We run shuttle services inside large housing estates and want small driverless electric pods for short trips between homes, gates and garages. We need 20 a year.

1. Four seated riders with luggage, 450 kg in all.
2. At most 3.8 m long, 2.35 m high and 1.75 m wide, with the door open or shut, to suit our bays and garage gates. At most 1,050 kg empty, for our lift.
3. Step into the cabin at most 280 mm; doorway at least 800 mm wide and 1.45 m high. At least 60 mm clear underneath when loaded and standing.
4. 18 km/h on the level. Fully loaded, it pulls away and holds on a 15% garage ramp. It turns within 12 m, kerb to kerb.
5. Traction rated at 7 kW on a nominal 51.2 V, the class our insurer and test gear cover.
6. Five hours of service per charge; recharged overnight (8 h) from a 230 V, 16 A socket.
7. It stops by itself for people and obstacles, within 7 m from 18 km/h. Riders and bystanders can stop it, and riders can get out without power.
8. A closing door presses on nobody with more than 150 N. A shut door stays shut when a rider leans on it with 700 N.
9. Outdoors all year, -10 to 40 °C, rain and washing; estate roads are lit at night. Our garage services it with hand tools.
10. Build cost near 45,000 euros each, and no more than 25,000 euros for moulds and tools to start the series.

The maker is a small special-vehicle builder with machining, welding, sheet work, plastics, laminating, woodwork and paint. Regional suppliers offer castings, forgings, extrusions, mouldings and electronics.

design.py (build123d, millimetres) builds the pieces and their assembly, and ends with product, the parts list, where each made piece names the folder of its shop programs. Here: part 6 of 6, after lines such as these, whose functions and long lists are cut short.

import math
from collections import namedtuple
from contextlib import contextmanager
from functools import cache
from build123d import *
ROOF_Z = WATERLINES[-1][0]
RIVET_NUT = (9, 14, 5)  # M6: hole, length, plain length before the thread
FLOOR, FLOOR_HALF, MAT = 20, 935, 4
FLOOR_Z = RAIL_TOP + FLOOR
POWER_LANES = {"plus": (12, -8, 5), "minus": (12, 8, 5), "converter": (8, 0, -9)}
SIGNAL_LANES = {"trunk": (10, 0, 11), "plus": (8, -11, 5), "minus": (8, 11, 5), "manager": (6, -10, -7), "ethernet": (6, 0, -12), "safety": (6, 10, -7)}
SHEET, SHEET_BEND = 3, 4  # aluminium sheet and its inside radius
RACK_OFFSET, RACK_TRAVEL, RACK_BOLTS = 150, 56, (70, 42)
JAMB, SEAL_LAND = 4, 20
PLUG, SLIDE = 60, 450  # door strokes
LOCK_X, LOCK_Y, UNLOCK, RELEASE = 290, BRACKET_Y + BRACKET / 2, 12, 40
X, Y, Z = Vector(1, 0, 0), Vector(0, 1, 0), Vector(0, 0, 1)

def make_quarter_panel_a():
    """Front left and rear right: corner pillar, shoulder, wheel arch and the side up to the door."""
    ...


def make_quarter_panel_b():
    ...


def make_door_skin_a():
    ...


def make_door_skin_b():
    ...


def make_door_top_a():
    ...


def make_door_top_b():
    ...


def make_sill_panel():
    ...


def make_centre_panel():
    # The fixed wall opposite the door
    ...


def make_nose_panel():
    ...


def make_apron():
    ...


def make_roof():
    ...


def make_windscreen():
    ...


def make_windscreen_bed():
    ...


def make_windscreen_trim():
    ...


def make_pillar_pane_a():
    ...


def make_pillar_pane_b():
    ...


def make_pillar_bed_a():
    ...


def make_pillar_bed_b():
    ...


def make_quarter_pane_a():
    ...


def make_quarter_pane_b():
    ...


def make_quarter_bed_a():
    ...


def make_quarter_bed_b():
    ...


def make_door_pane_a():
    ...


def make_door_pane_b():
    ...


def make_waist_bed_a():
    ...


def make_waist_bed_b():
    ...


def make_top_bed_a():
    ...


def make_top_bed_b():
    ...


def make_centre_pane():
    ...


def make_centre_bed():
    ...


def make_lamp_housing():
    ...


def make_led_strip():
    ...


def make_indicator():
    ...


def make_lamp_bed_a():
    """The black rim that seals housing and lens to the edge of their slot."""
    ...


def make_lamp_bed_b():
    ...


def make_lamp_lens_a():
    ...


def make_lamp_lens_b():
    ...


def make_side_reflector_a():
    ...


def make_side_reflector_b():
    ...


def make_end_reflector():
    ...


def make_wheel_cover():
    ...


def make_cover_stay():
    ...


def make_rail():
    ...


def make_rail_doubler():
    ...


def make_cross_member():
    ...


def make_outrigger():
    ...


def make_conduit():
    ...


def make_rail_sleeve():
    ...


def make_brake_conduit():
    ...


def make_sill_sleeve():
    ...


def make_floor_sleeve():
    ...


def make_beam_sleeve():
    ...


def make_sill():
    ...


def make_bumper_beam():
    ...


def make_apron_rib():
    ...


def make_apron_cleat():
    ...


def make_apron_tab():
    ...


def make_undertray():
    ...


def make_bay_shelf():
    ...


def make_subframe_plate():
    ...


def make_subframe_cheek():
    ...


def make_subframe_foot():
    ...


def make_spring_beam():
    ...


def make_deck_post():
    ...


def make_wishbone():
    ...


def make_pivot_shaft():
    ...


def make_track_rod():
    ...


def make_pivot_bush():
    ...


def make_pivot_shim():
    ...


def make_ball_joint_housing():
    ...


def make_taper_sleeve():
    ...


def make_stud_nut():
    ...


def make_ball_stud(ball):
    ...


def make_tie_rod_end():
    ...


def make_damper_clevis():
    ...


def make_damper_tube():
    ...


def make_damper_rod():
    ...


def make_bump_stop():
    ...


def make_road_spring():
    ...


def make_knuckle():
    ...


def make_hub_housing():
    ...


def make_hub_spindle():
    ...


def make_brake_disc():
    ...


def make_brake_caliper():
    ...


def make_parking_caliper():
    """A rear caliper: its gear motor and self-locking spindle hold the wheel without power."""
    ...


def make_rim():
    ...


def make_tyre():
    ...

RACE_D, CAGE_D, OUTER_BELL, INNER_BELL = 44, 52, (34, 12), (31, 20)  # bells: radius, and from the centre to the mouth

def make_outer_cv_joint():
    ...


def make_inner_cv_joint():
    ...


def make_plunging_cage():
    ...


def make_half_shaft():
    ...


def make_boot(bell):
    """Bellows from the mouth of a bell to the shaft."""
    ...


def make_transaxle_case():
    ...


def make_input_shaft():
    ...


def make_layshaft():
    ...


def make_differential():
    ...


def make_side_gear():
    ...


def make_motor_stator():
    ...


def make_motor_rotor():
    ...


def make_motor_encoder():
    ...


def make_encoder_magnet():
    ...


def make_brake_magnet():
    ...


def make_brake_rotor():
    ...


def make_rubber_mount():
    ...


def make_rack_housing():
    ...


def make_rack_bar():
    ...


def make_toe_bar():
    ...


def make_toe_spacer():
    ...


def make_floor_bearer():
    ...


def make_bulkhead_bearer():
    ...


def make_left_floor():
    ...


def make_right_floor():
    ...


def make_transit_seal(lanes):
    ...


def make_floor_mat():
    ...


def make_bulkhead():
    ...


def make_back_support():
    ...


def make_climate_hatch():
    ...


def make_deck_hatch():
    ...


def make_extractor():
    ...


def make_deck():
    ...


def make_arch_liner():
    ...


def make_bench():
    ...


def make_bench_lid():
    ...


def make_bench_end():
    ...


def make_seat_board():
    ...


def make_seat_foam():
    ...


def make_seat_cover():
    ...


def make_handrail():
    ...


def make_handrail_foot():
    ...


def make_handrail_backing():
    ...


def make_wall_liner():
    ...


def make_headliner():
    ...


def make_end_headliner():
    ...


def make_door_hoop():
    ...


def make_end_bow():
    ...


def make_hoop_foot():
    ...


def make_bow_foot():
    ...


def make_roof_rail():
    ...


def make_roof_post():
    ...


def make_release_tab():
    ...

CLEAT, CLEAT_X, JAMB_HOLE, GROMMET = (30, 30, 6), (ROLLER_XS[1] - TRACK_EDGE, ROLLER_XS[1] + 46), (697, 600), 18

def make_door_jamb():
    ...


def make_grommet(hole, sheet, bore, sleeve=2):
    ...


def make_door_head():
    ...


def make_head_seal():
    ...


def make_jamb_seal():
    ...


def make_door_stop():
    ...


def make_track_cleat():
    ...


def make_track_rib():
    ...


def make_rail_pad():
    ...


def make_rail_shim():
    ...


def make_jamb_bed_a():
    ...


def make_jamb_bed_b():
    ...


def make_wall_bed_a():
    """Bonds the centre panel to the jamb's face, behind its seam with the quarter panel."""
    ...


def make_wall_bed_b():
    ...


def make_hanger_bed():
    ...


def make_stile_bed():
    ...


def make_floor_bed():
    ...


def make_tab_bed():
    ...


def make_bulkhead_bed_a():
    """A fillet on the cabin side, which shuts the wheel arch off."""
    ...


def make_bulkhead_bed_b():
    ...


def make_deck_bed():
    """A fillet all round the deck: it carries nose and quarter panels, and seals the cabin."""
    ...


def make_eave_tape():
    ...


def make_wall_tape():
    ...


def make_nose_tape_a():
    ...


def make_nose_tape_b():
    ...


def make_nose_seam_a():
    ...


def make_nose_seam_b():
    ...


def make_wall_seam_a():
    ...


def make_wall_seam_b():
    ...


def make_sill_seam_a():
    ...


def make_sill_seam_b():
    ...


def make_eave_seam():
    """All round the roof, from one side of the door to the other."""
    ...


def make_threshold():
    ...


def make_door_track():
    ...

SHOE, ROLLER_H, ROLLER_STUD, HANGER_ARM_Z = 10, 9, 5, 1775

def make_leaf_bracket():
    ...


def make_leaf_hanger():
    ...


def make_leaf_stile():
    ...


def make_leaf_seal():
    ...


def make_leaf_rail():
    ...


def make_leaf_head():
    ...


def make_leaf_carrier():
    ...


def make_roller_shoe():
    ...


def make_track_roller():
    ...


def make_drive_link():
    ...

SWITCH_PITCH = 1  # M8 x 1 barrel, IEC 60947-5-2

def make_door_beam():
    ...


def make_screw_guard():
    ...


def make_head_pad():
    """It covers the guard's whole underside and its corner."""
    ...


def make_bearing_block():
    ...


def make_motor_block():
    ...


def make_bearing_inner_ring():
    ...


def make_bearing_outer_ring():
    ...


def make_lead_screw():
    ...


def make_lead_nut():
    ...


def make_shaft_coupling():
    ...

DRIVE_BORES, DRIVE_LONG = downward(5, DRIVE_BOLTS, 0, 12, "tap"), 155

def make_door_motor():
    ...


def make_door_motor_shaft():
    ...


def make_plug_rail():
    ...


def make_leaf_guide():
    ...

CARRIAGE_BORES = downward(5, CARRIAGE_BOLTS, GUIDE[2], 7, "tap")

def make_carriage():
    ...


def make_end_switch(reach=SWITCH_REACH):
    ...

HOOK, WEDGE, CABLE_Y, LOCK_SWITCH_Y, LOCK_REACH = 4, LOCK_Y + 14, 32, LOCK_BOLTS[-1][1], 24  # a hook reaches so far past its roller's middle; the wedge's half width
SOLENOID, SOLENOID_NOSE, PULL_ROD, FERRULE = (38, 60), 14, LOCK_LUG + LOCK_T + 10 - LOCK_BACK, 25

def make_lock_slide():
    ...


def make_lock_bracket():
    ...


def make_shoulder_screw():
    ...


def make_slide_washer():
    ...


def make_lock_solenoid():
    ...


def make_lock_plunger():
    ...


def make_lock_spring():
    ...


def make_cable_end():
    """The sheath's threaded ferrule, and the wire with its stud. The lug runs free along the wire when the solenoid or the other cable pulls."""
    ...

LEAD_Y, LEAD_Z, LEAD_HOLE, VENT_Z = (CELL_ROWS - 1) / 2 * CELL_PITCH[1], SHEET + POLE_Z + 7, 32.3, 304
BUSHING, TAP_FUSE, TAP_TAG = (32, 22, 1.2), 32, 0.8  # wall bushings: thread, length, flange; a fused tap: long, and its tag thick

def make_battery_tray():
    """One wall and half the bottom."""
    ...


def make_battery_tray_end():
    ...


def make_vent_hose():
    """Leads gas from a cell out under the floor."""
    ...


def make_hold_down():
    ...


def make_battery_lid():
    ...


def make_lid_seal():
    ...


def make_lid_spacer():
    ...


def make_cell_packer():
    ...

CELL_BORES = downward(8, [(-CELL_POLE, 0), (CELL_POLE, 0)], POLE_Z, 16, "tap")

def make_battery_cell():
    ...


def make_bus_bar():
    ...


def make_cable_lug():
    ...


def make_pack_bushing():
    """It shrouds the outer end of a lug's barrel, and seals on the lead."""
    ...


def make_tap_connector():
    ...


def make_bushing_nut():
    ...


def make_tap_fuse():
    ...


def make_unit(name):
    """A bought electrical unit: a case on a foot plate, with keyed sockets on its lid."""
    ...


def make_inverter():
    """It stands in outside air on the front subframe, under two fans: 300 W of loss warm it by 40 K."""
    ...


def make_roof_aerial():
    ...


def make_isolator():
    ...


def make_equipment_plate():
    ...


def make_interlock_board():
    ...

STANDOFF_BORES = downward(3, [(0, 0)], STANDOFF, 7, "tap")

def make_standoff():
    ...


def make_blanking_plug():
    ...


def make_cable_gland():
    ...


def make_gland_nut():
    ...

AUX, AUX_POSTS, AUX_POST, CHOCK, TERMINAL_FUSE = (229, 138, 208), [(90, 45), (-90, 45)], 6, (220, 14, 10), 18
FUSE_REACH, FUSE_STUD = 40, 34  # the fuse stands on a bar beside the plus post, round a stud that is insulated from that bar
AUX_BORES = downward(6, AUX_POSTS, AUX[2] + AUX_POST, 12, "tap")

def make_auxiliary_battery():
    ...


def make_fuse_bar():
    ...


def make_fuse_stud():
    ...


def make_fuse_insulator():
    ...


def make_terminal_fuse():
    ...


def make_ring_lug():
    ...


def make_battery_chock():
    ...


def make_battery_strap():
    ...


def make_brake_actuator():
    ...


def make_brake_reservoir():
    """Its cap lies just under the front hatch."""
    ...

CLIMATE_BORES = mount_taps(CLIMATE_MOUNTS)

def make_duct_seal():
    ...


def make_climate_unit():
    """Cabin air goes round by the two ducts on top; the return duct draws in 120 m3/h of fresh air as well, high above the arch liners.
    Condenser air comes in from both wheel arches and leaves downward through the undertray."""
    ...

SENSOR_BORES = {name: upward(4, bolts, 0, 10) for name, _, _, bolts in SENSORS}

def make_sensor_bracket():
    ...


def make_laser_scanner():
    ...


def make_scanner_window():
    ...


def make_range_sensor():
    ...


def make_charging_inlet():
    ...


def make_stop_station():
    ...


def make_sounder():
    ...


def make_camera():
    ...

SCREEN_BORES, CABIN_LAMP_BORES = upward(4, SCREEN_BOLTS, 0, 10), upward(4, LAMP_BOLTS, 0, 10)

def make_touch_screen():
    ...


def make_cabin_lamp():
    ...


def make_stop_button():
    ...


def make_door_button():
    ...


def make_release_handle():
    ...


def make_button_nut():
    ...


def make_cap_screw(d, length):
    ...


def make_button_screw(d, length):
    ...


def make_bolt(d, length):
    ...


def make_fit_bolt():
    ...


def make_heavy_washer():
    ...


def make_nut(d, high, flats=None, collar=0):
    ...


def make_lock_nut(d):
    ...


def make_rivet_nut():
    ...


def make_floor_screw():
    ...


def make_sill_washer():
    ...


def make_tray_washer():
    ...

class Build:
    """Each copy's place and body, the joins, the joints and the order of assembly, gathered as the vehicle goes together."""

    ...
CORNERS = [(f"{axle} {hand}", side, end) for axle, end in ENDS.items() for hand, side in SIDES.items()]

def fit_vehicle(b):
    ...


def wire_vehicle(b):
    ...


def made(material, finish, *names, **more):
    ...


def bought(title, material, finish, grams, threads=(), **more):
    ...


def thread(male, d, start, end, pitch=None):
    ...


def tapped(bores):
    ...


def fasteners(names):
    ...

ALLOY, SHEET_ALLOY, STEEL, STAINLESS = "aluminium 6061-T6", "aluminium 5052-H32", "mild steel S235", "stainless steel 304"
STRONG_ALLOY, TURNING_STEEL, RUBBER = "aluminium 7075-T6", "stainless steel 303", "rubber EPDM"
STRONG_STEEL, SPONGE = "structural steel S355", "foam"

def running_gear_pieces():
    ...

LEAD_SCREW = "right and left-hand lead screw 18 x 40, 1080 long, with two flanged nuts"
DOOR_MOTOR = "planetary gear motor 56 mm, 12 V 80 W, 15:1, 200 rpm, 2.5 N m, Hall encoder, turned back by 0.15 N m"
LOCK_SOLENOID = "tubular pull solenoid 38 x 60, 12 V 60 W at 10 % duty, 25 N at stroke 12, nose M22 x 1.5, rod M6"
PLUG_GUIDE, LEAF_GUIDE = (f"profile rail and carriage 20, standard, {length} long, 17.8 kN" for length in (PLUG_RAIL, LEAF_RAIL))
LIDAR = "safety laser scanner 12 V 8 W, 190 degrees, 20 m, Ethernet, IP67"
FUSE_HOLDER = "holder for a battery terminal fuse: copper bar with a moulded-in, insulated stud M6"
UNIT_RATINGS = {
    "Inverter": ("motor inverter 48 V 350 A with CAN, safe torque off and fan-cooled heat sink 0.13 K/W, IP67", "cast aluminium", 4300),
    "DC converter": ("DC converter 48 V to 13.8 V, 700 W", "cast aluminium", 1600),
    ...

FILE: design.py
def body_pieces():
    glass = lambda title, grams: bought(f"tinted safety glass 5 mm, bent and cut to size, {title}", "glass", "#0d1118 plastic", grams)
    bed = lambda name, grams: bought(f"polyurethane glazing adhesive from the cartridge, {name.lower()}", "polyurethane rubber", "black rubber", grams)
    tape = lambda name, grams: bought(f"woven glass tape 50 wide, laid up wet in methacrylate, {name.lower()}", "fabric", "#d8d8c8 fabric", grams)
    handed = lambda **grams: {f"{name} bed {hand}": weight for name, weight in grams.items() for hand in "AB"}
    beds = {"Floor bed": 180, "Deck bed": 370, "Hanger bed": 140, "Stile bed": 150, "Windscreen bed": 240, "Centre bed": 385, "Tab bed": 7,
            **handed(Lamp=35, Jamb=180, Wall=305, Bulkhead=205, Pillar=135, Quarter=145, Waist=90, Top=95)}
    seams = {"Eave seam": 115, **{f"{name} seam {hand}": grams for name, grams in (("Nose", 50), ("Wall", 50), ("Sill", 18)) for hand in "AB"}}
    collar = [thread(True, 22, Z * -14, Z * 0, 1.5)]
    bushing = [thread(True, BUSHING[0], Z * 0, Z * 12, 1.5)]
    barrel, pull_rod = thread(True, 8, Z * 0, Z * -14, SWITCH_PITCH), thread(True, 6, Z * -PULL_ROD, Z * (14 - PULL_ROD))
    return {
        **made("ABS", "white paint", "Quarter panel A", "Quarter panel B", "Centre panel", "Sill panel", "Nose panel", "Apron", "Roof", "Door skin A", "Door skin B", "Door top A", "Door top B"),
        **made("ABS", "#9a9a98 paint", "Lamp housing"),
        **made("ABS", "black plastic", "Arch liner", "Apron cleat", "Apron tab", "Door stop", "Hold-down", "Battery chock"),
        **made("ABS", "light grey plastic", "Wall liner", "Headliner", "End headliner", "Bench end"),
        **made("PP", "black plastic", "Undertray"),
        **made("PVC", "dark grey plastic", "Conduit", "Brake conduit"),
        **made("plywood", "black paint", "Left floor", "Right floor"),
        **made("plywood", "plywood", "Seat board"),
        **made("foam", "grey foam", "Seat foam"),
        **made("fabric", "#39424e fabric", "Seat cover"),
        **made(RUBBER, "black rubber", "Floor mat"),
        **made(SPONGE, "black foam", "Leaf seal", "Jamb seal", "Head seal", "Duct seal", "Lid seal", "Cell packer"),
        **made(SHEET_ALLOY, "black paint", "Bulkhead", "Deck", "Deck hatch", "Climate hatch", "Back support", "Bay shelf", "Sensor bracket"),
        **made(SHEET_ALLOY, "light grey paint", "Bench", "Bench lid", "Screw guard"),
        **made(SHEET_ALLOY, "aluminium", "Battery tray", "Battery tray end", "Battery lid", "Battery strap"),
        **made(ALLOY, "anodised aluminium", "Equipment plate", "Floor sleeve", "Handrail backing", "Door beam", "Bearing block", "Motor block"),
        **made(STEEL, "dark grey paint", "Door hoop", "End bow", "Roof rail", "Roof post", "Pillar tab", "Hoop foot", "Bow foot", "Door jamb", "Track cleat", "Track rib", "Rail pad", "Leaf hanger", "Leaf stile", "Leaf rail", "Leaf head", "Door head", "Roller shoe"),
        **made(STRONG_STEEL, "dark grey paint", "Leaf carrier"),
        **made(STEEL, "dark grey paint", "Leaf bracket", "Lock bracket"),
        **made(STAINLESS, "stainless steel", "Handrail", "Handrail foot", "Door track", "Threshold", "Rail shim", "Drive link", "Lock slide"),
        **made("copper", "copper", "Bus bar"),
        **made("FR4", "green", "Interlock board"),
        **{name: bed(name, grams) for name, grams in beds.items()},
        **{name: tape(name, grams) for name, grams in (("Nose tape A", 230), ("Nose tape B", 230), ("Eave tape", 410), ("Wall tape", 180))},
        **{name: bought(f"white polyurethane seam sealer from the cartridge, tooled flush over glass tape, {name.lower()}", "polyurethane rubber", "white paint", grams) for name, grams in seams.items()},
        "Head pad": bought("self-adhesive foam corner guard 85 x 35 x 8, cut to 1650", "foam", "yellow foam", 200),
        "Windscreen": glass("windscreen", 7040),
        "Windscreen trim": bought("self-adhesive windscreen edge trim 14 x 2, from the roll", "rubber EPDM", "black rubber", 115),
        **{f"Lamp lens {hand}": bought(f"hard-coated polycarbonate glazing sheet 1, cut to size and bent cold, side {hand}", "PC", "clear", 70) for hand in "AB"},
        **{f"Side reflector {hand}": bought(f"self-adhesive prismatic reflector sheet 1.5, cut to size, side {hand}", "PMMA", "#7c7c7a plastic", 35) for hand in "AB"},
        **{f"{place} reflector": bought(f"self-adhesive prismatic reflector 25 x 72, {colour}", "PMMA", finish, 3) for place, colour, finish in (("Front", "clear", "#7c7c7a plastic"), ("Rear", "red", "red plastic"))},
        "Centre pane": glass("centre pane", 8100),
        **{f"{kind} pane {hand}": glass(f"{kind.lower()} pane {hand}", grams) for kind, grams in (("Pillar", 1540), ("Quarter", 2190), ("Door", 4030)) for hand in "AB"},
        **{name: bought(title, "aluminium and plastics", finish, grams) for name, (title, finish, grams) in UNIT_RATINGS.items()},
        "Battery cell": bought("lithium iron phosphate cell 3.2 V 200 Ah, 180 x 70 x 280", "plastic case", "#4a7fb5 plastic", 6200, tapped(CELL_BORES)),
        "Cable lug": bought("cable lug 50 mm2, M8", "copper", "tin", 30),
        "Auxiliary battery": bought("sealed lead battery 12 V 55 Ah, 229 x 138 x 208", "ABS case", "black plastic", 17000, tapped(AUX_BORES)),
        "Terminal fuse": bought("battery terminal fuse 100 A 58 V", "ceramic", "grey plastic", 25),
        "Fuse bar": bought(FUSE_HOLDER, "copper", "tin", 33),
        "Fuse insulator": bought(FUSE_HOLDER, "PBT-GF30 V0", "red plastic", 6),
        "Fuse stud": bought(FUSE_HOLDER, "stainless steel", "stainless steel", 12, [thread(True, 6, Z * (TERMINAL_FUSE + 1), Z * FUSE_STUD)]),
        "Ring lug": bought("ring lug M6", "copper", "tin", 9),
        "Charging inlet": bought("charging inlet 230 V 16 A with earth pin, flap and plug-present contact, IP67", "pa6", "#d8d8d4 plastic", 220, tapped(SENSOR_BORES["Range sensor"])),
        "Stop station": bought("emergency stop button in its box, 40 mm head, twist release, 2 NC, IP67", "pa6", "red plastic", 170, tapped(SENSOR_BORES["Range sensor"])),
        "Sounder": bought("vehicle sounder 12 V 20 W, 105 dB: horn, approach sound and door chime, IP67", "pa6", "black plastic", 300),
        "Rivet nut": bought("blind rivet nut M6, small head, for a 9 hole", "steel", "zinc steel", 4, [thread(False, 6, Z * -RIVET_NUT[2], Z * -RIVET_NUT[1])]),
        "Grommet": bought("rubber grommet for an 18 hole in 4 plate", "rubber", "black rubber", 2),
        "Pack bushing": bought("insulating wall bushing M32 x 1.5, 1 kV, with gasket and seal for a lead of 12, IP67", "PBT-GF30 V0", "orange plastic", 18, bushing),
        "Tap connector": bought("sealed bulkhead connector M32 x 1.5, 24 ways, keyed, with its plug, IP67", "PBT-GF30 V0", "black plastic", 35, bushing),
        "Bushing nut": bought("gland nut M32 x 1.5", "pa6", "black plastic", 4, [thread(False, BUSHING[0], Z * 0, Z * 6, 1.5)]),
        "Tap fuse": bought("cell tap: ring tag M8 with a sleeved fuse 1 A 125 V", "copper", "red plastic", 4),
        "Pack plug": bought("blind grommet for a 32 hole in 3 sheet", "rubber", "black rubber", 6),
        "Vent hose": bought("moulded elbow hose 19 x 25, 90 degrees, legs cut to 36 and 354", "rubber EPDM", "black rubber", 95),
        "Lid spacer": bought("spacer washer 6.4 x 14 x 4", "aluminium", "aluminium", 1.3),
        "Power transit": bought("split cable transit seal 44 for three leads, IP67", "rubber EPDM", "black rubber", 30),
        "Signal transit": bought("split cable transit seal 44 for six leads, IP67", "rubber EPDM", "black rubber", 30),
        "Release handle": bought("emergency pull handle M22 for a Bowden cable, stroke 45, stays out by a quarter turn", "pa6", "red plastic", 60, collar),
        "Cable end": bought("end of a PTFE-lined Bowden cable 6, wire 2: ferrule M8 x 1 and swaged stud M6", "stainless steel", "stainless steel", 28, [barrel, pull_rod]),
        "Lock solenoid": bought(LOCK_SOLENOID, "steel", "zinc steel", 390, collar),
        "Lock plunger": bought(LOCK_SOLENOID, "steel", "steel", 83, [pull_rod]),
        "Lock spring": bought("compression spring, wire 1.1, 14 outside, 100 free, 16 coils, 0.42 N/mm", "spring steel", "zinc steel", 6),
        "Lock switch": bought("inductive proximity switch M8 x 1, long barrel, 12 V, 4 mm", "stainless steel", "stainless steel", 22, [barrel]),
        "Shoulder screw": bought("shoulder screw 8 x 8, M6", "steel", "blackened steel", 11, [thread(True, 6, Z * 0, Z * -11)]),
        "Slide washer": bought("thrust washer 8.4 x 16 x 1.6", "acetal", "white plastic", 0.3),
        "Brake actuator": bought("electric brake actuator 12 V 250 W with tandem master cylinder, controller and hard-wired stop input", "aluminium", "cast aluminium", 5200),
        "Brake reservoir": bought("remote brake fluid reservoir 0.3 l with bracket", "PP", "white plastic", 420),
        "Roof aerial": bought("adhesive puck aerial for satellite and mobile radio, 100 x 28, needs no ground plane", "ASA", "black plastic", 200),
        "Climate unit": bought("air conditioning unit 48 V 1.2 kW with cabin blower 600 m3/h, fresh air intake, pollen filter, condenser fan and CAN control", "steel", "dark grey paint", 40000, tapped(CLIMATE_BORES)),
        "Extractor": bought("cabin pressure relief vent 180 x 80 with non-return flaps", "ABS", "black plastic", 130),
        "Laser scanner": bought(LIDAR, "aluminium", "#d8d8d4 paint", 1000, tapped(SENSOR_BORES["Laser scanner"])),
        "Scanner window": bought(LIDAR, "PC", "black plastic", 100),
        "Range sensor": bought("ultrasonic range sensor 12 V 1 W, 6 m", "PBT", "black plastic", 190, tapped(SENSOR_BORES["Range sensor"])),
        "Camera": bought("Ethernet camera 12 V 2 W, IP67", "aluminium", "black plastic", 90, tapped(SENSOR_BORES["Camera"])),
        "Touch screen": bought("touch screen 12 inch with intercom, 12 V 12 W", "aluminium", "black plastic", 1700, tapped(SCREEN_BORES)),
        "Cabin lamp": bought("LED ceiling lamp 12 V 8 W", "PC", "white plastic", 300, tapped(CABIN_LAMP_BORES)),
        "Head lamp strip": bought("flexible two-colour LED strip, white and amber, 12 V 5 W, 20 wide, IP67", "PVC", "#eef2ff plastic", 25),
        "Tail lamp strip": bought("flexible two-colour LED strip, red and amber, 12 V 3 W, 20 wide, IP67", "PVC", "#c01818 plastic", 25),
        "Indicator": bought("amber LED indicator lamp 12 V 3 W, 54 across", "PC", "#7a4410 plastic", 45, collar),
        "Stop button": bought("emergency stop button 22 mm, 40 mm head, twist release, 2 NC", "pa6", "red plastic", 56, collar),
        "Door button": bought("door opening button M22, 12 V, 1 NO", "pa6", "green plastic", 35, collar),
        "Button nut": bought("panel nut M22 x 1.5", "pa6", "grey plastic", 4, [thread(False, 22, Z * 0, Z * 6, 1.5)]),
        "Standoff": bought("hexagon standoff M3 x 10, male and female", "brass", "brass", 2, [*tapped(STANDOFF_BORES), thread(True, 3, Z * 0, Z * -5)]),
        "Cable gland": bought("bulkhead gland M20 x 1.5 for leads of 6 to 12, IP68", "pa6", "black plastic", 10, [thread(True, 20, Z * -10, Z * 0, 1.5)]),
        "Blanking plug": bought("blanking plug M20 x 1.5", "pa6", "black plastic", 5, [thread(True, 20, Z * -10, Z * 0, 1.5)]),
        "Gland nut": bought("gland nut M20 x 1.5", "pa6", "black plastic", 2, [thread(False, 20, Z * 0, Z * 6, 1.5)]),
        "Floor screw": {"bought": "TAPPING 4.8x19"},
        "Sill washer": bought("large washer M10, 10.5 x 30 x 2.5", "steel", "zinc steel", 12),
        "Tray washer": bought("large washer M6, 6.4 x 18 x 1.6", "steel", "zinc steel", 3),
        "Plug rail": bought(PLUG_GUIDE, "bearing steel", "ground steel", 330),
        "Plug carriage": bought(PLUG_GUIDE, "bearing steel", "ground steel", 300, tapped(CARRIAGE_BORES)),
        "Leaf guide": bought(LEAF_GUIDE, "bearing steel", "ground steel", 2360),
        "Leaf carriage": bought(LEAF_GUIDE, "bearing steel", "ground steel", 300, tapped(CARRIAGE_BORES)),
        "Lead screw": bought(LEAD_SCREW, "stainless steel", "stainless steel", 1900),
        "Left-hand nut": bought(LEAD_SCREW, "acetal", "yellow plastic", 25),
        "Right-hand nut": bought(LEAD_SCREW, "acetal", "yellow plastic", 25),
        "Bearing inner ring": {"bought": "BEARING 6001"},
        "Bearing outer ring": {"bought": "BEARING 6001"},
        "Shaft coupling": bought("clamp coupling 12 to 12, 28 x 42", "aluminium", "aluminium", 60),
        "Door motor": bought(DOOR_MOTOR, "steel", "zinc steel", 1600, tapped(DRIVE_BORES)),
        "Door motor shaft": bought(DOOR_MOTOR, "steel", "steel", 70),
        "Track roller": bought("sealed stainless cam follower 13 x 9 on needles, stud M5, 1.4 kN", "bearing steel", "steel", 11, [thread(True, ROLLER_STUD, Z * 0, Z * SHOE)]),
        "End switch": bought("inductive proximity switch M8 x 1, 12 V, 4 mm", "stainless steel", "stainless steel", 20, [barrel]),
    }


if __name__ == "__main__":
    build = Build()
    fit_vehicle(build)
    wire_vehicle(build)
    assembly = Compound(children=[
        *build.copies("Rail", make_rail()),  # Rail
        *build.copies("Rail doubler", make_rail_doubler()),  # Rail doubler
        *build.copies("Cross member", make_cross_member()),  # Cross member
        *build.copies("Outrigger", make_outrigger()),  # Outrigger
        *build.copies("Sill", make_sill()),  # Sill
        *build.copies("Rail sleeve", make_rail_sleeve()),  # Rail sleeve
        *build.copies("Sill sleeve", make_sill_sleeve()),  # Sill sleeve
        *build.copies("Floor bearer", make_floor_bearer()),  # Floor bearer
        *build.copies("Bulkhead bearer", make_bulkhead_bearer()),  # Bulkhead bearer
        *build.copies("Bumper beam", make_bumper_beam()),  # Bumper beam
        *build.copies("Apron rib", make_apron_rib()),  # Apron rib
        *build.copies("Rivet nut", make_rivet_nut()),  # Rivet nut
        *build.copies("Conduit", make_conduit()),  # Conduit
        *build.copies("Brake conduit", make_brake_conduit()),  # Brake conduit
        *build.copies("Subframe plate", make_subframe_plate()),  # Subframe plate
        *build.copies("Spring beam", make_spring_beam()),  # Spring beam
        *build.copies("Subframe cheek", make_subframe_cheek()),  # Subframe cheek
        *build.copies("Subframe foot", make_subframe_foot()),  # Subframe foot
        *build.copies("Beam sleeve", make_beam_sleeve()),  # Beam sleeve
        *build.copies("Deck post", make_deck_post()),  # Deck post
        *build.copies("Bolt M12x140", make_bolt(12, 140)),  # Bolt M12x140
        *build.copies("Heavy washer", make_heavy_washer()),  # Heavy washer
        *build.copies("Lock nut M12", make_lock_nut(12)),  # Lock nut M12
        *build.copies("Transaxle case", make_transaxle_case()),  # Transaxle case
        *build.copies("Input shaft", make_input_shaft()),  # Input shaft
        *build.copies("Layshaft", make_layshaft()),  # Layshaft
        *build.copies("Differential", make_differential()),  # Differential
        *build.copies("Side gear", make_side_gear()),  # Side gear
        *build.copies("Motor stator", make_motor_stator()),  # Motor stator
        *build.copies("Motor rotor", make_motor_rotor()),  # Motor rotor
        *build.copies("Cap screw M8x25", make_cap_screw(8, 25)),  # Cap screw M8x25
        *build.copies("Motor encoder", make_motor_encoder()),  # Motor encoder
        *build.copies("Encoder magnet", make_encoder_magnet()),  # Encoder magnet
        *build.copies("Cap screw M4x12", make_cap_screw(4, 12)),  # Cap screw M4x12
        *build.copies("Brake magnet", make_brake_magnet()),  # Brake magnet
        *build.copies("Brake rotor", make_brake_rotor()),  # Brake rotor
        *build.copies("Cap screw M8x80", make_cap_screw(8, 80)),  # Cap screw M8x80
        *build.copies("Rubber mount", make_rubber_mount()),  # Rubber mount
        *build.copies("Bolt M10x20", make_bolt(10, 20)),  # Bolt M10x20
        *build.copies("Rack housing", make_rack_housing()),  # Rack housing
        *build.copies("Rack bar", make_rack_bar()),  # Rack bar
        *build.copies("Bolt M12x40", make_bolt(12, 40)),  # Bolt M12x40
        *build.copies("Toe bar", make_toe_bar()),  # Toe bar
        *build.copies("Bolt M12x35", make_bolt(12, 35)),  # Bolt M12x35
        *build.copies("Wishbone", make_wishbone()),  # Wishbone
        *build.copies("Pivot bush", make_pivot_bush()),  # Pivot bush
        *build.copies("Pivot shaft", make_pivot_shaft()),  # Pivot shaft
        *build.copies("Pivot shim", make_pivot_shim()),  # Pivot shim
        *build.copies("Ball joint housing", make_ball_joint_housing()),  # Ball joint housing
        *build.copies("Ball joint stud", make_ball_stud(26)),  # Ball joint stud
        *build.copies("Fit bolt M12x50", make_fit_bolt()),  # Fit bolt M12x50
        *build.copies("Knuckle", make_knuckle()),  # Knuckle
        *build.copies("Taper sleeve", make_taper_sleeve()),  # Taper sleeve
        *build.copies("Stud nut", make_stud_nut()),  # Stud nut
        *build.copies("Toe spacer", make_toe_spacer()),  # Toe spacer
        *build.copies("Damper clevis", make_damper_clevis()),  # Damper clevis
        *build.copies("Cap screw M8x65", make_cap_screw(8, 65)),  # Cap screw M8x65
        *build.copies("Lock nut M8", make_lock_nut(8)),  # Lock nut M8
        *build.copies("Damper tube", make_damper_tube()),  # Damper tube
        *build.copies("Damper rod", make_damper_rod()),  # Damper rod
        *build.copies("Road spring", make_road_spring()),  # Road spring
        *build.copies("Bump stop", make_bump_stop()),  # Bump stop
        *build.copies("Bolt M10x55", make_bolt(10, 55)),  # Bolt M10x55
        *build.copies("Lock nut M10", make_lock_nut(10)),  # Lock nut M10
        *build.copies("Outer CV joint", make_outer_cv_joint()),  # Outer CV joint
        *build.copies("Inner CV joint", make_inner_cv_joint()),  # Inner CV joint
        *build.copies("Plunging cage", make_plunging_cage()),  # Plunging cage
        *build.copies("Outer boot", make_boot(OUTER_BELL)),  # Outer boot
        *build.copies("Inner boot", make_boot(INNER_BELL)),  # Inner boot
        *build.copies("Half-shaft", make_half_shaft()),  # Half-shaft
        *build.copies("Hub housing", make_hub_housing()),  # Hub housing
        *build.copies("Hub spindle", make_hub_spindle()),  # Hub spindle
        *build.copies("Cap screw M10x35", make_cap_screw(10, 35)),  # Cap screw M10x35
        *build.copies("Track rod", make_track_rod()),  # Track rod
        *build.copies("Outer tie rod end", make_tie_rod_end()),  # Outer tie rod end
        *build.copies("Tie rod stud", make_ball_stud(22)),  # Tie rod stud
        *build.copies("Jam nut M14x1.5", make_nut(14, 7)),  # Jam nut M14x1.5
        *build.copies("Tie rod end", make_tie_rod_end()),  # Tie rod end
        *build.copies("Jam nut M14", make_nut(14, 7)),  # Jam nut M14
        *build.copies("Hub nut", make_nut(20, 20)),  # Hub nut
        *build.copies("Brake disc", make_brake_disc()),  # Brake disc
        *build.copies("Brake caliper", make_brake_caliper()),  # Brake caliper
        *build.copies("Parking caliper", make_parking_caliper()),  # Parking caliper
        *build.copies("Cover stay", make_cover_stay()),  # Cover stay
        *build.copies("Cap screw M6x20", make_cap_screw(6, 20)),  # Cap screw M6x20
        *build.copies("Rim", make_rim()),  # Rim
        *build.copies("Tyre", make_tyre()),  # Tyre
        *build.copies("Wheel nut", make_nut(12, 14, 19)),  # Wheel nut
        *build.copies("Bay shelf", make_bay_shelf()),  # Bay shelf
        *build.copies("Cap screw M6x16", make_cap_screw(6, 16)),  # Cap screw M6x16
        *build.copies("Battery chock", make_battery_chock()),  # Battery chock
        *build.copies("Auxiliary battery", make_auxiliary_battery()),  # Auxiliary battery
        *build.copies("Battery strap", make_battery_strap()),  # Battery strap
        *build.copies("Terminal fuse", make_terminal_fuse()),  # Terminal fuse
        *build.copies("Fuse bar", make_fuse_bar()),  # Fuse bar
        *build.copies("Fuse insulator", make_fuse_insulator()),  # Fuse insulator
        *build.copies("Fuse stud", make_fuse_stud()),  # Fuse stud
        *build.copies("Ring lug", make_ring_lug()),  # Ring lug
        *build.copies("Cap screw M6x12", make_cap_screw(6, 12)),  # Cap screw M6x12
        *build.copies("Climate unit", make_climate_unit()),  # Climate unit
        *build.copies("Brake actuator", make_brake_actuator()),  # Brake actuator
        *build.copies("Cap screw M8x12", make_cap_screw(8, 12)),  # Cap screw M8x12
        *build.copies("Charger", make_unit("Charger")),  # Charger
        *build.copies("Junction box", make_unit("Junction box")),  # Junction box
        *build.copies("Left floor", make_left_floor()),  # Left floor
        *build.copies("Right floor", make_right_floor()),  # Right floor
        *build.copies("Floor sleeve", make_floor_sleeve()),  # Floor sleeve
        *build.copies("Signal transit", make_transit_seal(SIGNAL_LANES)),  # Signal transit
        *build.copies("Power transit", make_transit_seal(POWER_LANES)),  # Power transit
        *build.copies("Sensor bracket", make_sensor_bracket()),  # Sensor bracket
        *build.copies("Laser scanner", make_laser_scanner()),  # Laser scanner
        *build.copies("Scanner window", make_scanner_window()),  # Scanner window
        *build.copies("Range sensor", make_range_sensor()),  # Range sensor
        *build.copies("Camera", make_camera()),  # Camera
        *build.copies("Undertray", make_undertray()),  # Undertray
        *build.copies("Tray washer", make_tray_washer()),  # Tray washer
        *build.copies("Button screw M6x16", make_button_screw(6, 16)),  # Button screw M6x16
        *build.copies("Bulkhead", make_bulkhead()),  # Bulkhead
        *build.copies("Cable gland", make_cable_gland()),  # Cable gland
        *build.copies("Gland nut", make_gland_nut()),  # Gland nut
        *build.copies("Charging inlet", make_charging_inlet()),  # Charging inlet
        *build.copies("Stop station", make_stop_station()),  # Stop station
        *build.copies("Sounder", make_sounder()),  # Sounder
        *build.copies("Blanking plug", make_blanking_plug()),  # Blanking plug
        *build.copies("Battery tray", make_battery_tray()),  # Battery tray
        *build.copies("Battery tray end", make_battery_tray_end()),  # Battery tray end
        *build.copies("Cell packer", make_cell_packer()),  # Cell packer
        *build.copies("Battery cell", make_battery_cell()),  # Battery cell
        *build.copies("Bus bar", make_bus_bar()),  # Bus bar
        *build.copies("Cable lug", make_cable_lug()),  # Cable lug
        *build.copies("Bolt M8x16", make_bolt(8, 16)),  # Bolt M8x16
        *build.copies("Hold-down", make_hold_down()),  # Hold-down
        *build.copies("Battery lid", make_battery_lid()),  # Battery lid
        *build.copies("Lid seal", make_lid_seal()),  # Lid seal
        *build.copies("Lid spacer", make_lid_spacer()),  # Lid spacer
        *build.copies("Vent hose", make_vent_hose()),  # Vent hose
        *build.copies("Pack bushing", make_pack_bushing()),  # Pack bushing
        *build.copies("Tap connector", make_tap_connector()),  # Tap connector
        *build.copies("Bushing nut", make_bushing_nut()),  # Bushing nut
        *build.copies("Tap fuse", make_tap_fuse()),  # Tap fuse
        *build.copies("Pack plug", make_grommet(LEAD_HOLE, SHEET, 0)),  # Pack plug
        *build.copies("Lock nut M6", make_lock_nut(6)),  # Lock nut M6
        *build.copies("Bolt M8x45", make_bolt(8, 45)),  # Bolt M8x45
        *build.copies("Main fuse", make_unit("Main fuse")),  # Main fuse
        *build.copies("Current shunt", make_unit("Current shunt")),  # Current shunt
        *build.copies("Precharge relay", make_unit("Precharge relay")),  # Precharge relay
        *build.copies("Floor screw", make_floor_screw()),  # Floor screw
        *build.copies("Isolator", make_isolator()),  # Isolator
        *build.copies("Contactor", make_unit("Contactor")),  # Contactor
        *build.copies("Branch fuse box", make_unit("Branch fuse box")),  # Branch fuse box
        *build.copies("Battery manager", make_unit("Battery manager")),  # Battery manager
        *build.copies("Equipment plate", make_equipment_plate()),  # Equipment plate
        *build.copies("Inverter", make_inverter()),  # Inverter
        *build.copies("Battery contactor", make_unit("Battery contactor")),  # Battery contactor
        *build.copies("Safety controller", make_unit("Safety controller")),  # Safety controller
        *build.copies("Steering relay", make_unit("Steering relay")),  # Steering relay
        *build.copies("Door relay", make_unit("Door relay")),  # Door relay
        *build.copies("Roof aerial", make_roof_aerial()),  # Roof aerial
        *build.copies("Brake reservoir", make_brake_reservoir()),  # Brake reservoir
        *build.copies("Cap screw M5x8", make_cap_screw(5, 8)),  # Cap screw M5x8
        *build.copies("DC converter", make_unit("DC converter")),  # DC converter
        *build.copies("Navigation computer", make_unit("Navigation computer")),  # Navigation computer
        *build.copies("Vehicle controller", make_unit("Vehicle controller")),  # Vehicle controller
        *build.copies("Fuse block", make_unit("Fuse block")),  # Fuse block
        *build.copies("Radio unit", make_unit("Radio unit")),  # Radio unit
        *build.copies("Door controller", make_unit("Door controller")),  # Door controller
        *build.copies("Standoff", make_standoff()),  # Standoff
        *build.copies("Interlock board", make_interlock_board()),  # Interlock board
        *build.copies("Cap screw M3x6", make_cap_screw(3, 6)),  # Cap screw M3x6
        *build.copies("Bench", make_bench()),  # Bench
        *build.copies("Bench lid", make_bench_lid()),  # Bench lid
        *build.copies("Handrail", make_handrail()),  # Handrail
        *build.copies("Handrail foot", make_handrail_foot()),  # Handrail foot

        *build.copies("Handrail backing", make_handrail_backing()),  # Handrail backing
        *build.copies("Bolt M8x25", make_bolt(8, 25)),  # Bolt M8x25
        *build.copies("Bench end", make_bench_end()),  # Bench end
        *build.copies("Seat board", make_seat_board()),  # Seat board
        *build.copies("Seat foam", make_seat_foam()),  # Seat foam
        *build.copies("Seat cover", make_seat_cover()),  # Seat cover
        *build.copies("Deck", make_deck()),  # Deck
        *build.copies("Deck hatch", make_deck_hatch()),  # Deck hatch
        *build.copies("Extractor", make_extractor()),  # Extractor
        *build.copies("Climate hatch", make_climate_hatch()),  # Climate hatch
        *build.copies("Back support", make_back_support()),  # Back support
        *build.copies("Release handle", make_release_handle()),  # Release handle
        *build.copies("Duct seal", make_duct_seal()),  # Duct seal
        *build.copies("Floor mat", make_floor_mat()),  # Floor mat
        *build.copies("Door track", make_door_track()),  # Door track
        *build.copies("Threshold", make_threshold()),  # Threshold
        *build.copies("Rail shim", make_rail_shim()),  # Rail shim
        *build.copies("Head pad", make_head_pad()),  # Head pad
        *build.copies("Grommet", make_grommet(GROMMET, JAMB, 13)),  # Grommet
        *build.copies("Roof rail", make_roof_rail()),  # Roof rail
        *build.copies("Roof post", make_roof_post()),  # Roof post
        *build.copies("Door hoop", make_door_hoop()),  # Door hoop
        *build.copies("End bow", make_end_bow()),  # End bow
        *build.copies("Bow foot", make_bow_foot()),  # Bow foot
        *build.copies("Hoop foot", make_hoop_foot()),  # Hoop foot
        *build.copies("Door jamb", make_door_jamb()),  # Door jamb
        *build.copies("Track cleat", make_track_cleat()),  # Track cleat
        *build.copies("Rail pad", make_rail_pad()),  # Rail pad
        *build.copies("Track rib", make_track_rib()),  # Track rib
        *build.copies("Door head", make_door_head()),  # Door head
        *build.copies("Wall liner", make_wall_liner()),  # Wall liner
        *build.copies("Touch screen", make_touch_screen()),  # Touch screen
        *build.copies("Stop button", make_stop_button()),  # Stop button
        *build.copies("Door button", make_door_button()),  # Door button
        *build.copies("Button nut", make_button_nut()),  # Button nut
        *build.copies("Headliner", make_headliner()),  # Headliner
        *build.copies("Cabin lamp", make_cabin_lamp()),  # Cabin lamp
        *build.copies("End headliner", make_end_headliner()),  # End headliner
        *build.copies("Plug rail", make_plug_rail()),  # Plug rail
        *build.copies("Cap screw M5x16", make_cap_screw(5, 16)),  # Cap screw M5x16
        *build.copies("Plug carriage", make_carriage()),  # Plug carriage
        *build.copies("Door beam", make_door_beam()),  # Door beam
        *build.copies("Leaf guide", make_leaf_guide()),  # Leaf guide
        *build.copies("Cap screw M5x20", make_cap_screw(5, 20)),  # Cap screw M5x20
        *build.copies("Leaf carriage", make_carriage()),  # Leaf carriage
        *build.copies("Lead screw", make_lead_screw()),  # Lead screw
        *build.copies("Left-hand nut", make_lead_nut()),  # Left-hand nut
        *build.copies("Right-hand nut", make_lead_nut()),  # Right-hand nut
        *build.copies("Drive link", make_drive_link()),  # Drive link
        *build.copies("Cap screw M4x10", make_cap_screw(4, 10)),  # Cap screw M4x10
        *build.copies("Bearing block", make_bearing_block()),  # Bearing block
        *build.copies("Bearing outer ring", make_bearing_outer_ring()),  # Bearing outer ring
        *build.copies("Bearing inner ring", make_bearing_inner_ring()),  # Bearing inner ring
        *build.copies("Shaft coupling", make_shaft_coupling()),  # Shaft coupling
        *build.copies("Motor block", make_motor_block()),  # Motor block
        *build.copies("Door motor", make_door_motor()),  # Door motor
        *build.copies("Door motor shaft", make_door_motor_shaft()),  # Door motor shaft
        *build.copies("Cap screw M5x30", make_cap_screw(5, 30)),  # Cap screw M5x30
        *build.copies("End switch", make_end_switch()),  # End switch
        *build.copies("Leaf bracket", make_leaf_bracket()),  # Leaf bracket
        *build.copies("Lock bracket", make_lock_bracket()),  # Lock bracket
        *build.copies("Lock solenoid", make_lock_solenoid()),  # Lock solenoid
        *build.copies("Lock plunger", make_lock_plunger()),  # Lock plunger
        *build.copies("Lock spring", make_lock_spring()),  # Lock spring
        *build.copies("Lock slide", make_lock_slide()),  # Lock slide
        *build.copies("Lock switch", make_end_switch(LOCK_REACH)),  # Lock switch
        *build.copies("Slide washer", make_slide_washer()),  # Slide washer
        *build.copies("Shoulder screw", make_shoulder_screw()),  # Shoulder screw
        *build.copies("Cable end", make_cable_end()),  # Cable end
        *build.copies("Jam nut M8x1", make_nut(8, 4)),  # Jam nut M8x1
        *build.copies("Sill tab", make_release_tab()),  # Sill tab
        *build.copies("Pillar tab", make_release_tab()),  # Pillar tab
        *build.copies("Sill washer", make_sill_washer()),  # Sill washer
        *build.copies("Bolt M10x150", make_bolt(10, 150)),  # Bolt M10x150
        *build.copies("Door stop", make_door_stop()),  # Door stop
        *build.copies("Jamb seal", make_jamb_seal()),  # Jamb seal
        *build.copies("Head seal", make_head_seal()),  # Head seal
        *build.copies("Leaf hanger", make_leaf_hanger()),  # Leaf hanger
        *build.copies("Leaf carrier", make_leaf_carrier()),  # Leaf carrier
        *build.copies("Roller shoe", make_roller_shoe()),  # Roller shoe
        *build.copies("Leaf rail", make_leaf_rail()),  # Leaf rail
        *build.copies("Leaf head", make_leaf_head()),  # Leaf head
        *build.copies("Leaf stile", make_leaf_stile()),  # Leaf stile
        *build.copies("Door skin A", make_door_skin_a()),  # Door skin A
        *build.copies("Door top A", make_door_top_a()),  # Door top A
        *build.copies("Door pane A", make_door_pane_a()),  # Door pane A
        *build.copies("Leaf seal", make_leaf_seal()),  # Leaf seal
        *build.copies("Track roller", make_track_roller()),  # Track roller
        *build.copies("Door skin B", make_door_skin_b()),  # Door skin B
        *build.copies("Door top B", make_door_top_b()),  # Door top B
        *build.copies("Door pane B", make_door_pane_b()),  # Door pane B
        *build.copies("Screw guard", make_screw_guard()),  # Screw guard
        *build.copies("Cap screw M5x12", make_cap_screw(5, 12)),  # Cap screw M5x12
        *build.copies("Quarter panel A", make_quarter_panel_a()),  # Quarter panel A
        *build.copies("Pillar pane A", make_pillar_pane_a()),  # Pillar pane A
        *build.copies("Quarter pane A", make_quarter_pane_a()),  # Quarter pane A
        *build.copies("Lamp housing", make_lamp_housing()),  # Lamp housing
        *build.copies("Head lamp strip", make_led_strip()),  # Head lamp strip
        *build.copies("Indicator", make_indicator()),  # Indicator
        *build.copies("Lamp bed A", make_lamp_bed_a()),  # Lamp bed A
        *build.copies("Lamp bed B", make_lamp_bed_b()),  # Lamp bed B
        *build.copies("Lamp lens A", make_lamp_lens_a()),  # Lamp lens A
        *build.copies("Lamp lens B", make_lamp_lens_b()),  # Lamp lens B
        *build.copies("Side reflector A", make_side_reflector_a()),  # Side reflector A
        *build.copies("Side reflector B", make_side_reflector_b()),  # Side reflector B
        *build.copies("Front reflector", make_end_reflector()),  # Front reflector
        *build.copies("Rear reflector", make_end_reflector()),  # Rear reflector
        *build.copies("Arch liner", make_arch_liner()),  # Arch liner
        *build.copies("Quarter panel B", make_quarter_panel_b()),  # Quarter panel B
        *build.copies("Pillar pane B", make_pillar_pane_b()),  # Pillar pane B
        *build.copies("Quarter pane B", make_quarter_pane_b()),  # Quarter pane B
        *build.copies("Tail lamp strip", make_led_strip()),  # Tail lamp strip
        *build.copies("Centre panel", make_centre_panel()),  # Centre panel
        *build.copies("Centre pane", make_centre_pane()),  # Centre pane
        *build.copies("Sill panel", make_sill_panel()),  # Sill panel
        *build.copies("Nose panel", make_nose_panel()),  # Nose panel
        *build.copies("Windscreen", make_windscreen()),  # Windscreen
        *build.copies("Apron", make_apron()),  # Apron
        *build.copies("Apron cleat", make_apron_cleat()),  # Apron cleat
        *build.copies("Apron tab", make_apron_tab()),  # Apron tab
        *build.copies("Tab bed", make_tab_bed()),  # Tab bed
        *build.copies("Cap screw M6x25", make_cap_screw(6, 25)),  # Cap screw M6x25
        *build.copies("Roof", make_roof()),  # Roof
        *build.copies("Floor bed", make_floor_bed()),  # Floor bed
        *build.copies("Deck bed", make_deck_bed()),  # Deck bed
        *build.copies("Hanger bed", make_hanger_bed()),  # Hanger bed
        *build.copies("Stile bed", make_stile_bed()),  # Stile bed
        *build.copies("Windscreen bed", make_windscreen_bed()),  # Windscreen bed
        *build.copies("Windscreen trim", make_windscreen_trim()),  # Windscreen trim
        *build.copies("Centre bed", make_centre_bed()),  # Centre bed
        *build.copies("Jamb bed A", make_jamb_bed_a()),  # Jamb bed A
        *build.copies("Jamb bed B", make_jamb_bed_b()),  # Jamb bed B
        *build.copies("Wall bed A", make_wall_bed_a()),  # Wall bed A
        *build.copies("Wall bed B", make_wall_bed_b()),  # Wall bed B
        *build.copies("Bulkhead bed A", make_bulkhead_bed_a()),  # Bulkhead bed A
        *build.copies("Bulkhead bed B", make_bulkhead_bed_b()),  # Bulkhead bed B
        *build.copies("Pillar bed A", make_pillar_bed_a()),  # Pillar bed A
        *build.copies("Pillar bed B", make_pillar_bed_b()),  # Pillar bed B
        *build.copies("Quarter bed A", make_quarter_bed_a()),  # Quarter bed A
        *build.copies("Quarter bed B", make_quarter_bed_b()),  # Quarter bed B
        *build.copies("Waist bed A", make_waist_bed_a()),  # Waist bed A
        *build.copies("Waist bed B", make_waist_bed_b()),  # Waist bed B
        *build.copies("Top bed A", make_top_bed_a()),  # Top bed A
        *build.copies("Top bed B", make_top_bed_b()),  # Top bed B
        *build.copies("Nose tape A", make_nose_tape_a()),  # Nose tape A
        *build.copies("Nose tape B", make_nose_tape_b()),  # Nose tape B
        *build.copies("Eave tape", make_eave_tape()),  # Eave tape
        *build.copies("Wall tape", make_wall_tape()),  # Wall tape
        *build.copies("Nose seam A", make_nose_seam_a()),  # Nose seam A
        *build.copies("Nose seam B", make_nose_seam_b()),  # Nose seam B
        *build.copies("Wall seam A", make_wall_seam_a()),  # Wall seam A
        *build.copies("Wall seam B", make_wall_seam_b()),  # Wall seam B
        *build.copies("Sill seam A", make_sill_seam_a()),  # Sill seam A
        *build.copies("Sill seam B", make_sill_seam_b()),  # Sill seam B
        *build.copies("Eave seam", make_eave_seam()),  # Eave seam
        *build.copies("Wheel cover", make_wheel_cover()),  # Wheel cover
        *build.copies("Button screw M6x10", make_button_screw(6, 10)),  # Button screw M6x10
    ])

    product = {
        "name": "Driverless pod",
        "yearly": 20,
        "pieces": {**running_gear_pieces(), **body_pieces(), **fasteners(build.places)},
        "bodies": build.bodies,
        "joins": build.joins,
        "joints": build.joints,
        "stops": build.stops,
        "loops": build.loops,
        "couples": build.couples,
        "followers": build.followers,
        "springs": build.springs,
        "bends": build.bends,
        "rolls": {"along": [0, -1, 0], "wheels": [[f"{name} wheel", f"Tyre-{k + 1}"] for k, (name, _, _) in enumerate(CORNERS)], "driven_by": "front left wheel"},
        "drives": [
            {"joint": "traction", "by": ["Motor stator-1", "Motor rotor-1"], "rated": 305, "peak": 910, "speed": 1225, "brake": True},
            {"joint": "steering", "by": ["Rack housing-1", "Rack bar-1"], "rated": 5000, "peak": 7000, "speed": 45},
            {"joint": "door", "by": ["Door motor-1", "Door motor shaft-1"], "rated": 140, "peak": 270, "speed": 133},
            {"joint": "door lock", "by": ["Lock solenoid-1", "Lock plunger-1"], "rated": 25, "peak": 25, "speed": 200},
        ],
        "tools": [{"on": "Floor mat-1", "at": [0, 0, FLOOR_Z + MAT], "payload_kg": 450}],
        "carries": [{"on": [f"Seat cover-{k}"], "newtons": 1100} for k in (1, 3, 5, 7)],
        # 51.2 V, 200 Ah: cells, 300 A fuse, isolator, battery contactor; minus by one lead to the shunt. The battery manager reads every cell by a fused tap and the current
        #     at the shunt, counts the charge, holds that contactor in and enables the charger: overcurrent or a high, low, hot or frozen cell parts the pack from the charger
        #     and from every load. Behind it, 50 mm2 to the traction contactor, which the precharge relay bridges, and the inverter (275 A peak),
        #     and the branch fuses: converter (15 A, 2 x 2.5 mm2), climate unit (25 A, 2 x 4 mm2), charger (55 A, two leads of 16 mm2).
        #     Inverter to motor: three leads of 35 mm2 (350 A peak).
        # 230 V, 16 A: inlet to charger; the inlet's earth has its own stud on the rear subframe.
        # 13.8 V, 50 A: converter and auxiliary battery (100 A fuse at its post, then the isolator's second pole), each by two leads of 16 mm2, to the fuse block.
        #     The one key so parts both batteries, and wakes the manager again. From the block, in looms with both poles and CAN:
        #     steering relay and rack (35 A, 6 mm2), brake actuator (21 A, 4 mm2), door relay and door controller (15 A), computer with radio and screen, vehicle and safety
        #     controllers, battery manager, cabin lamp, interlock board, and both junction boxes (4 mm2).
        # Motor encoder and fans: inverter. Door motor and its encoder, lock solenoid (5 A), end and lock switches, door button: door controller. Roof aerial: radio, by twin coax.
        # Scanners, cameras, range sensors, wheel sensors, lamps, sounders, parking brakes (10 A each) and the climate unit's control: the junction box of their end,
        #     which has its own Ethernet lead to the computer. The corner strips flash amber with the round side indicators.
        # Stop circuit: the safety controller reads the three stop buttons on two channels, both scanners' safety outputs, the inlet's plug contact, the door's contact
        #     (both leaves shut, lock home) and the watchdog, and works the interlock board's four relays, whose contacts it reads back.
        #     Stop A and B, in series, cut all drives and stay open until reset: traction, precharge and door at once, the rack after 3 s, when the pod stands.
        #     Precharge fills the inverter's 10 mF in 1 s and keeps them full at halts, so that the contactor closes on 0.5 V and 25 A.
        #     Drive closes once that link is ready, holds the traction contactor in (0.5 A), frees the inverter's torque and keeps the four wheel brakes off; it opens
        #     with a plug in, the door open, an obstacle, or to park. The wheel brakes then ramp to 3 m/s2, and the rear calipers lock at rest.
        #     Lift brake has its own feed, ahead of the other three: it keeps the motor brake (4 A) off until the pod stands, or for 3 s at most.
        "cables": build.cables,
        "order": build.steps,
        "show": [
            {"move": {"steering": RACK_TRAVEL}, "light": True, "seconds": 1.3, "steady": True},
            {"move": {"steering": 0}, "seconds": 1.3, "steady": True},
            {"move": {"traction": 360}, "seconds": 1.8},
            {"move": {"door lock": UNLOCK}, "seconds": 0.3},
            {"move": {"door": 135}, "seconds": 2, "steady": True},
            {"move": {"door": SLIDE}, "seconds": 2.6, "steady": True},
        ],
        "spec": {"size": [1550, 3450, ROOF_Z], "grams": 950000, "volts": 51.2, "watts": 7000},
    }
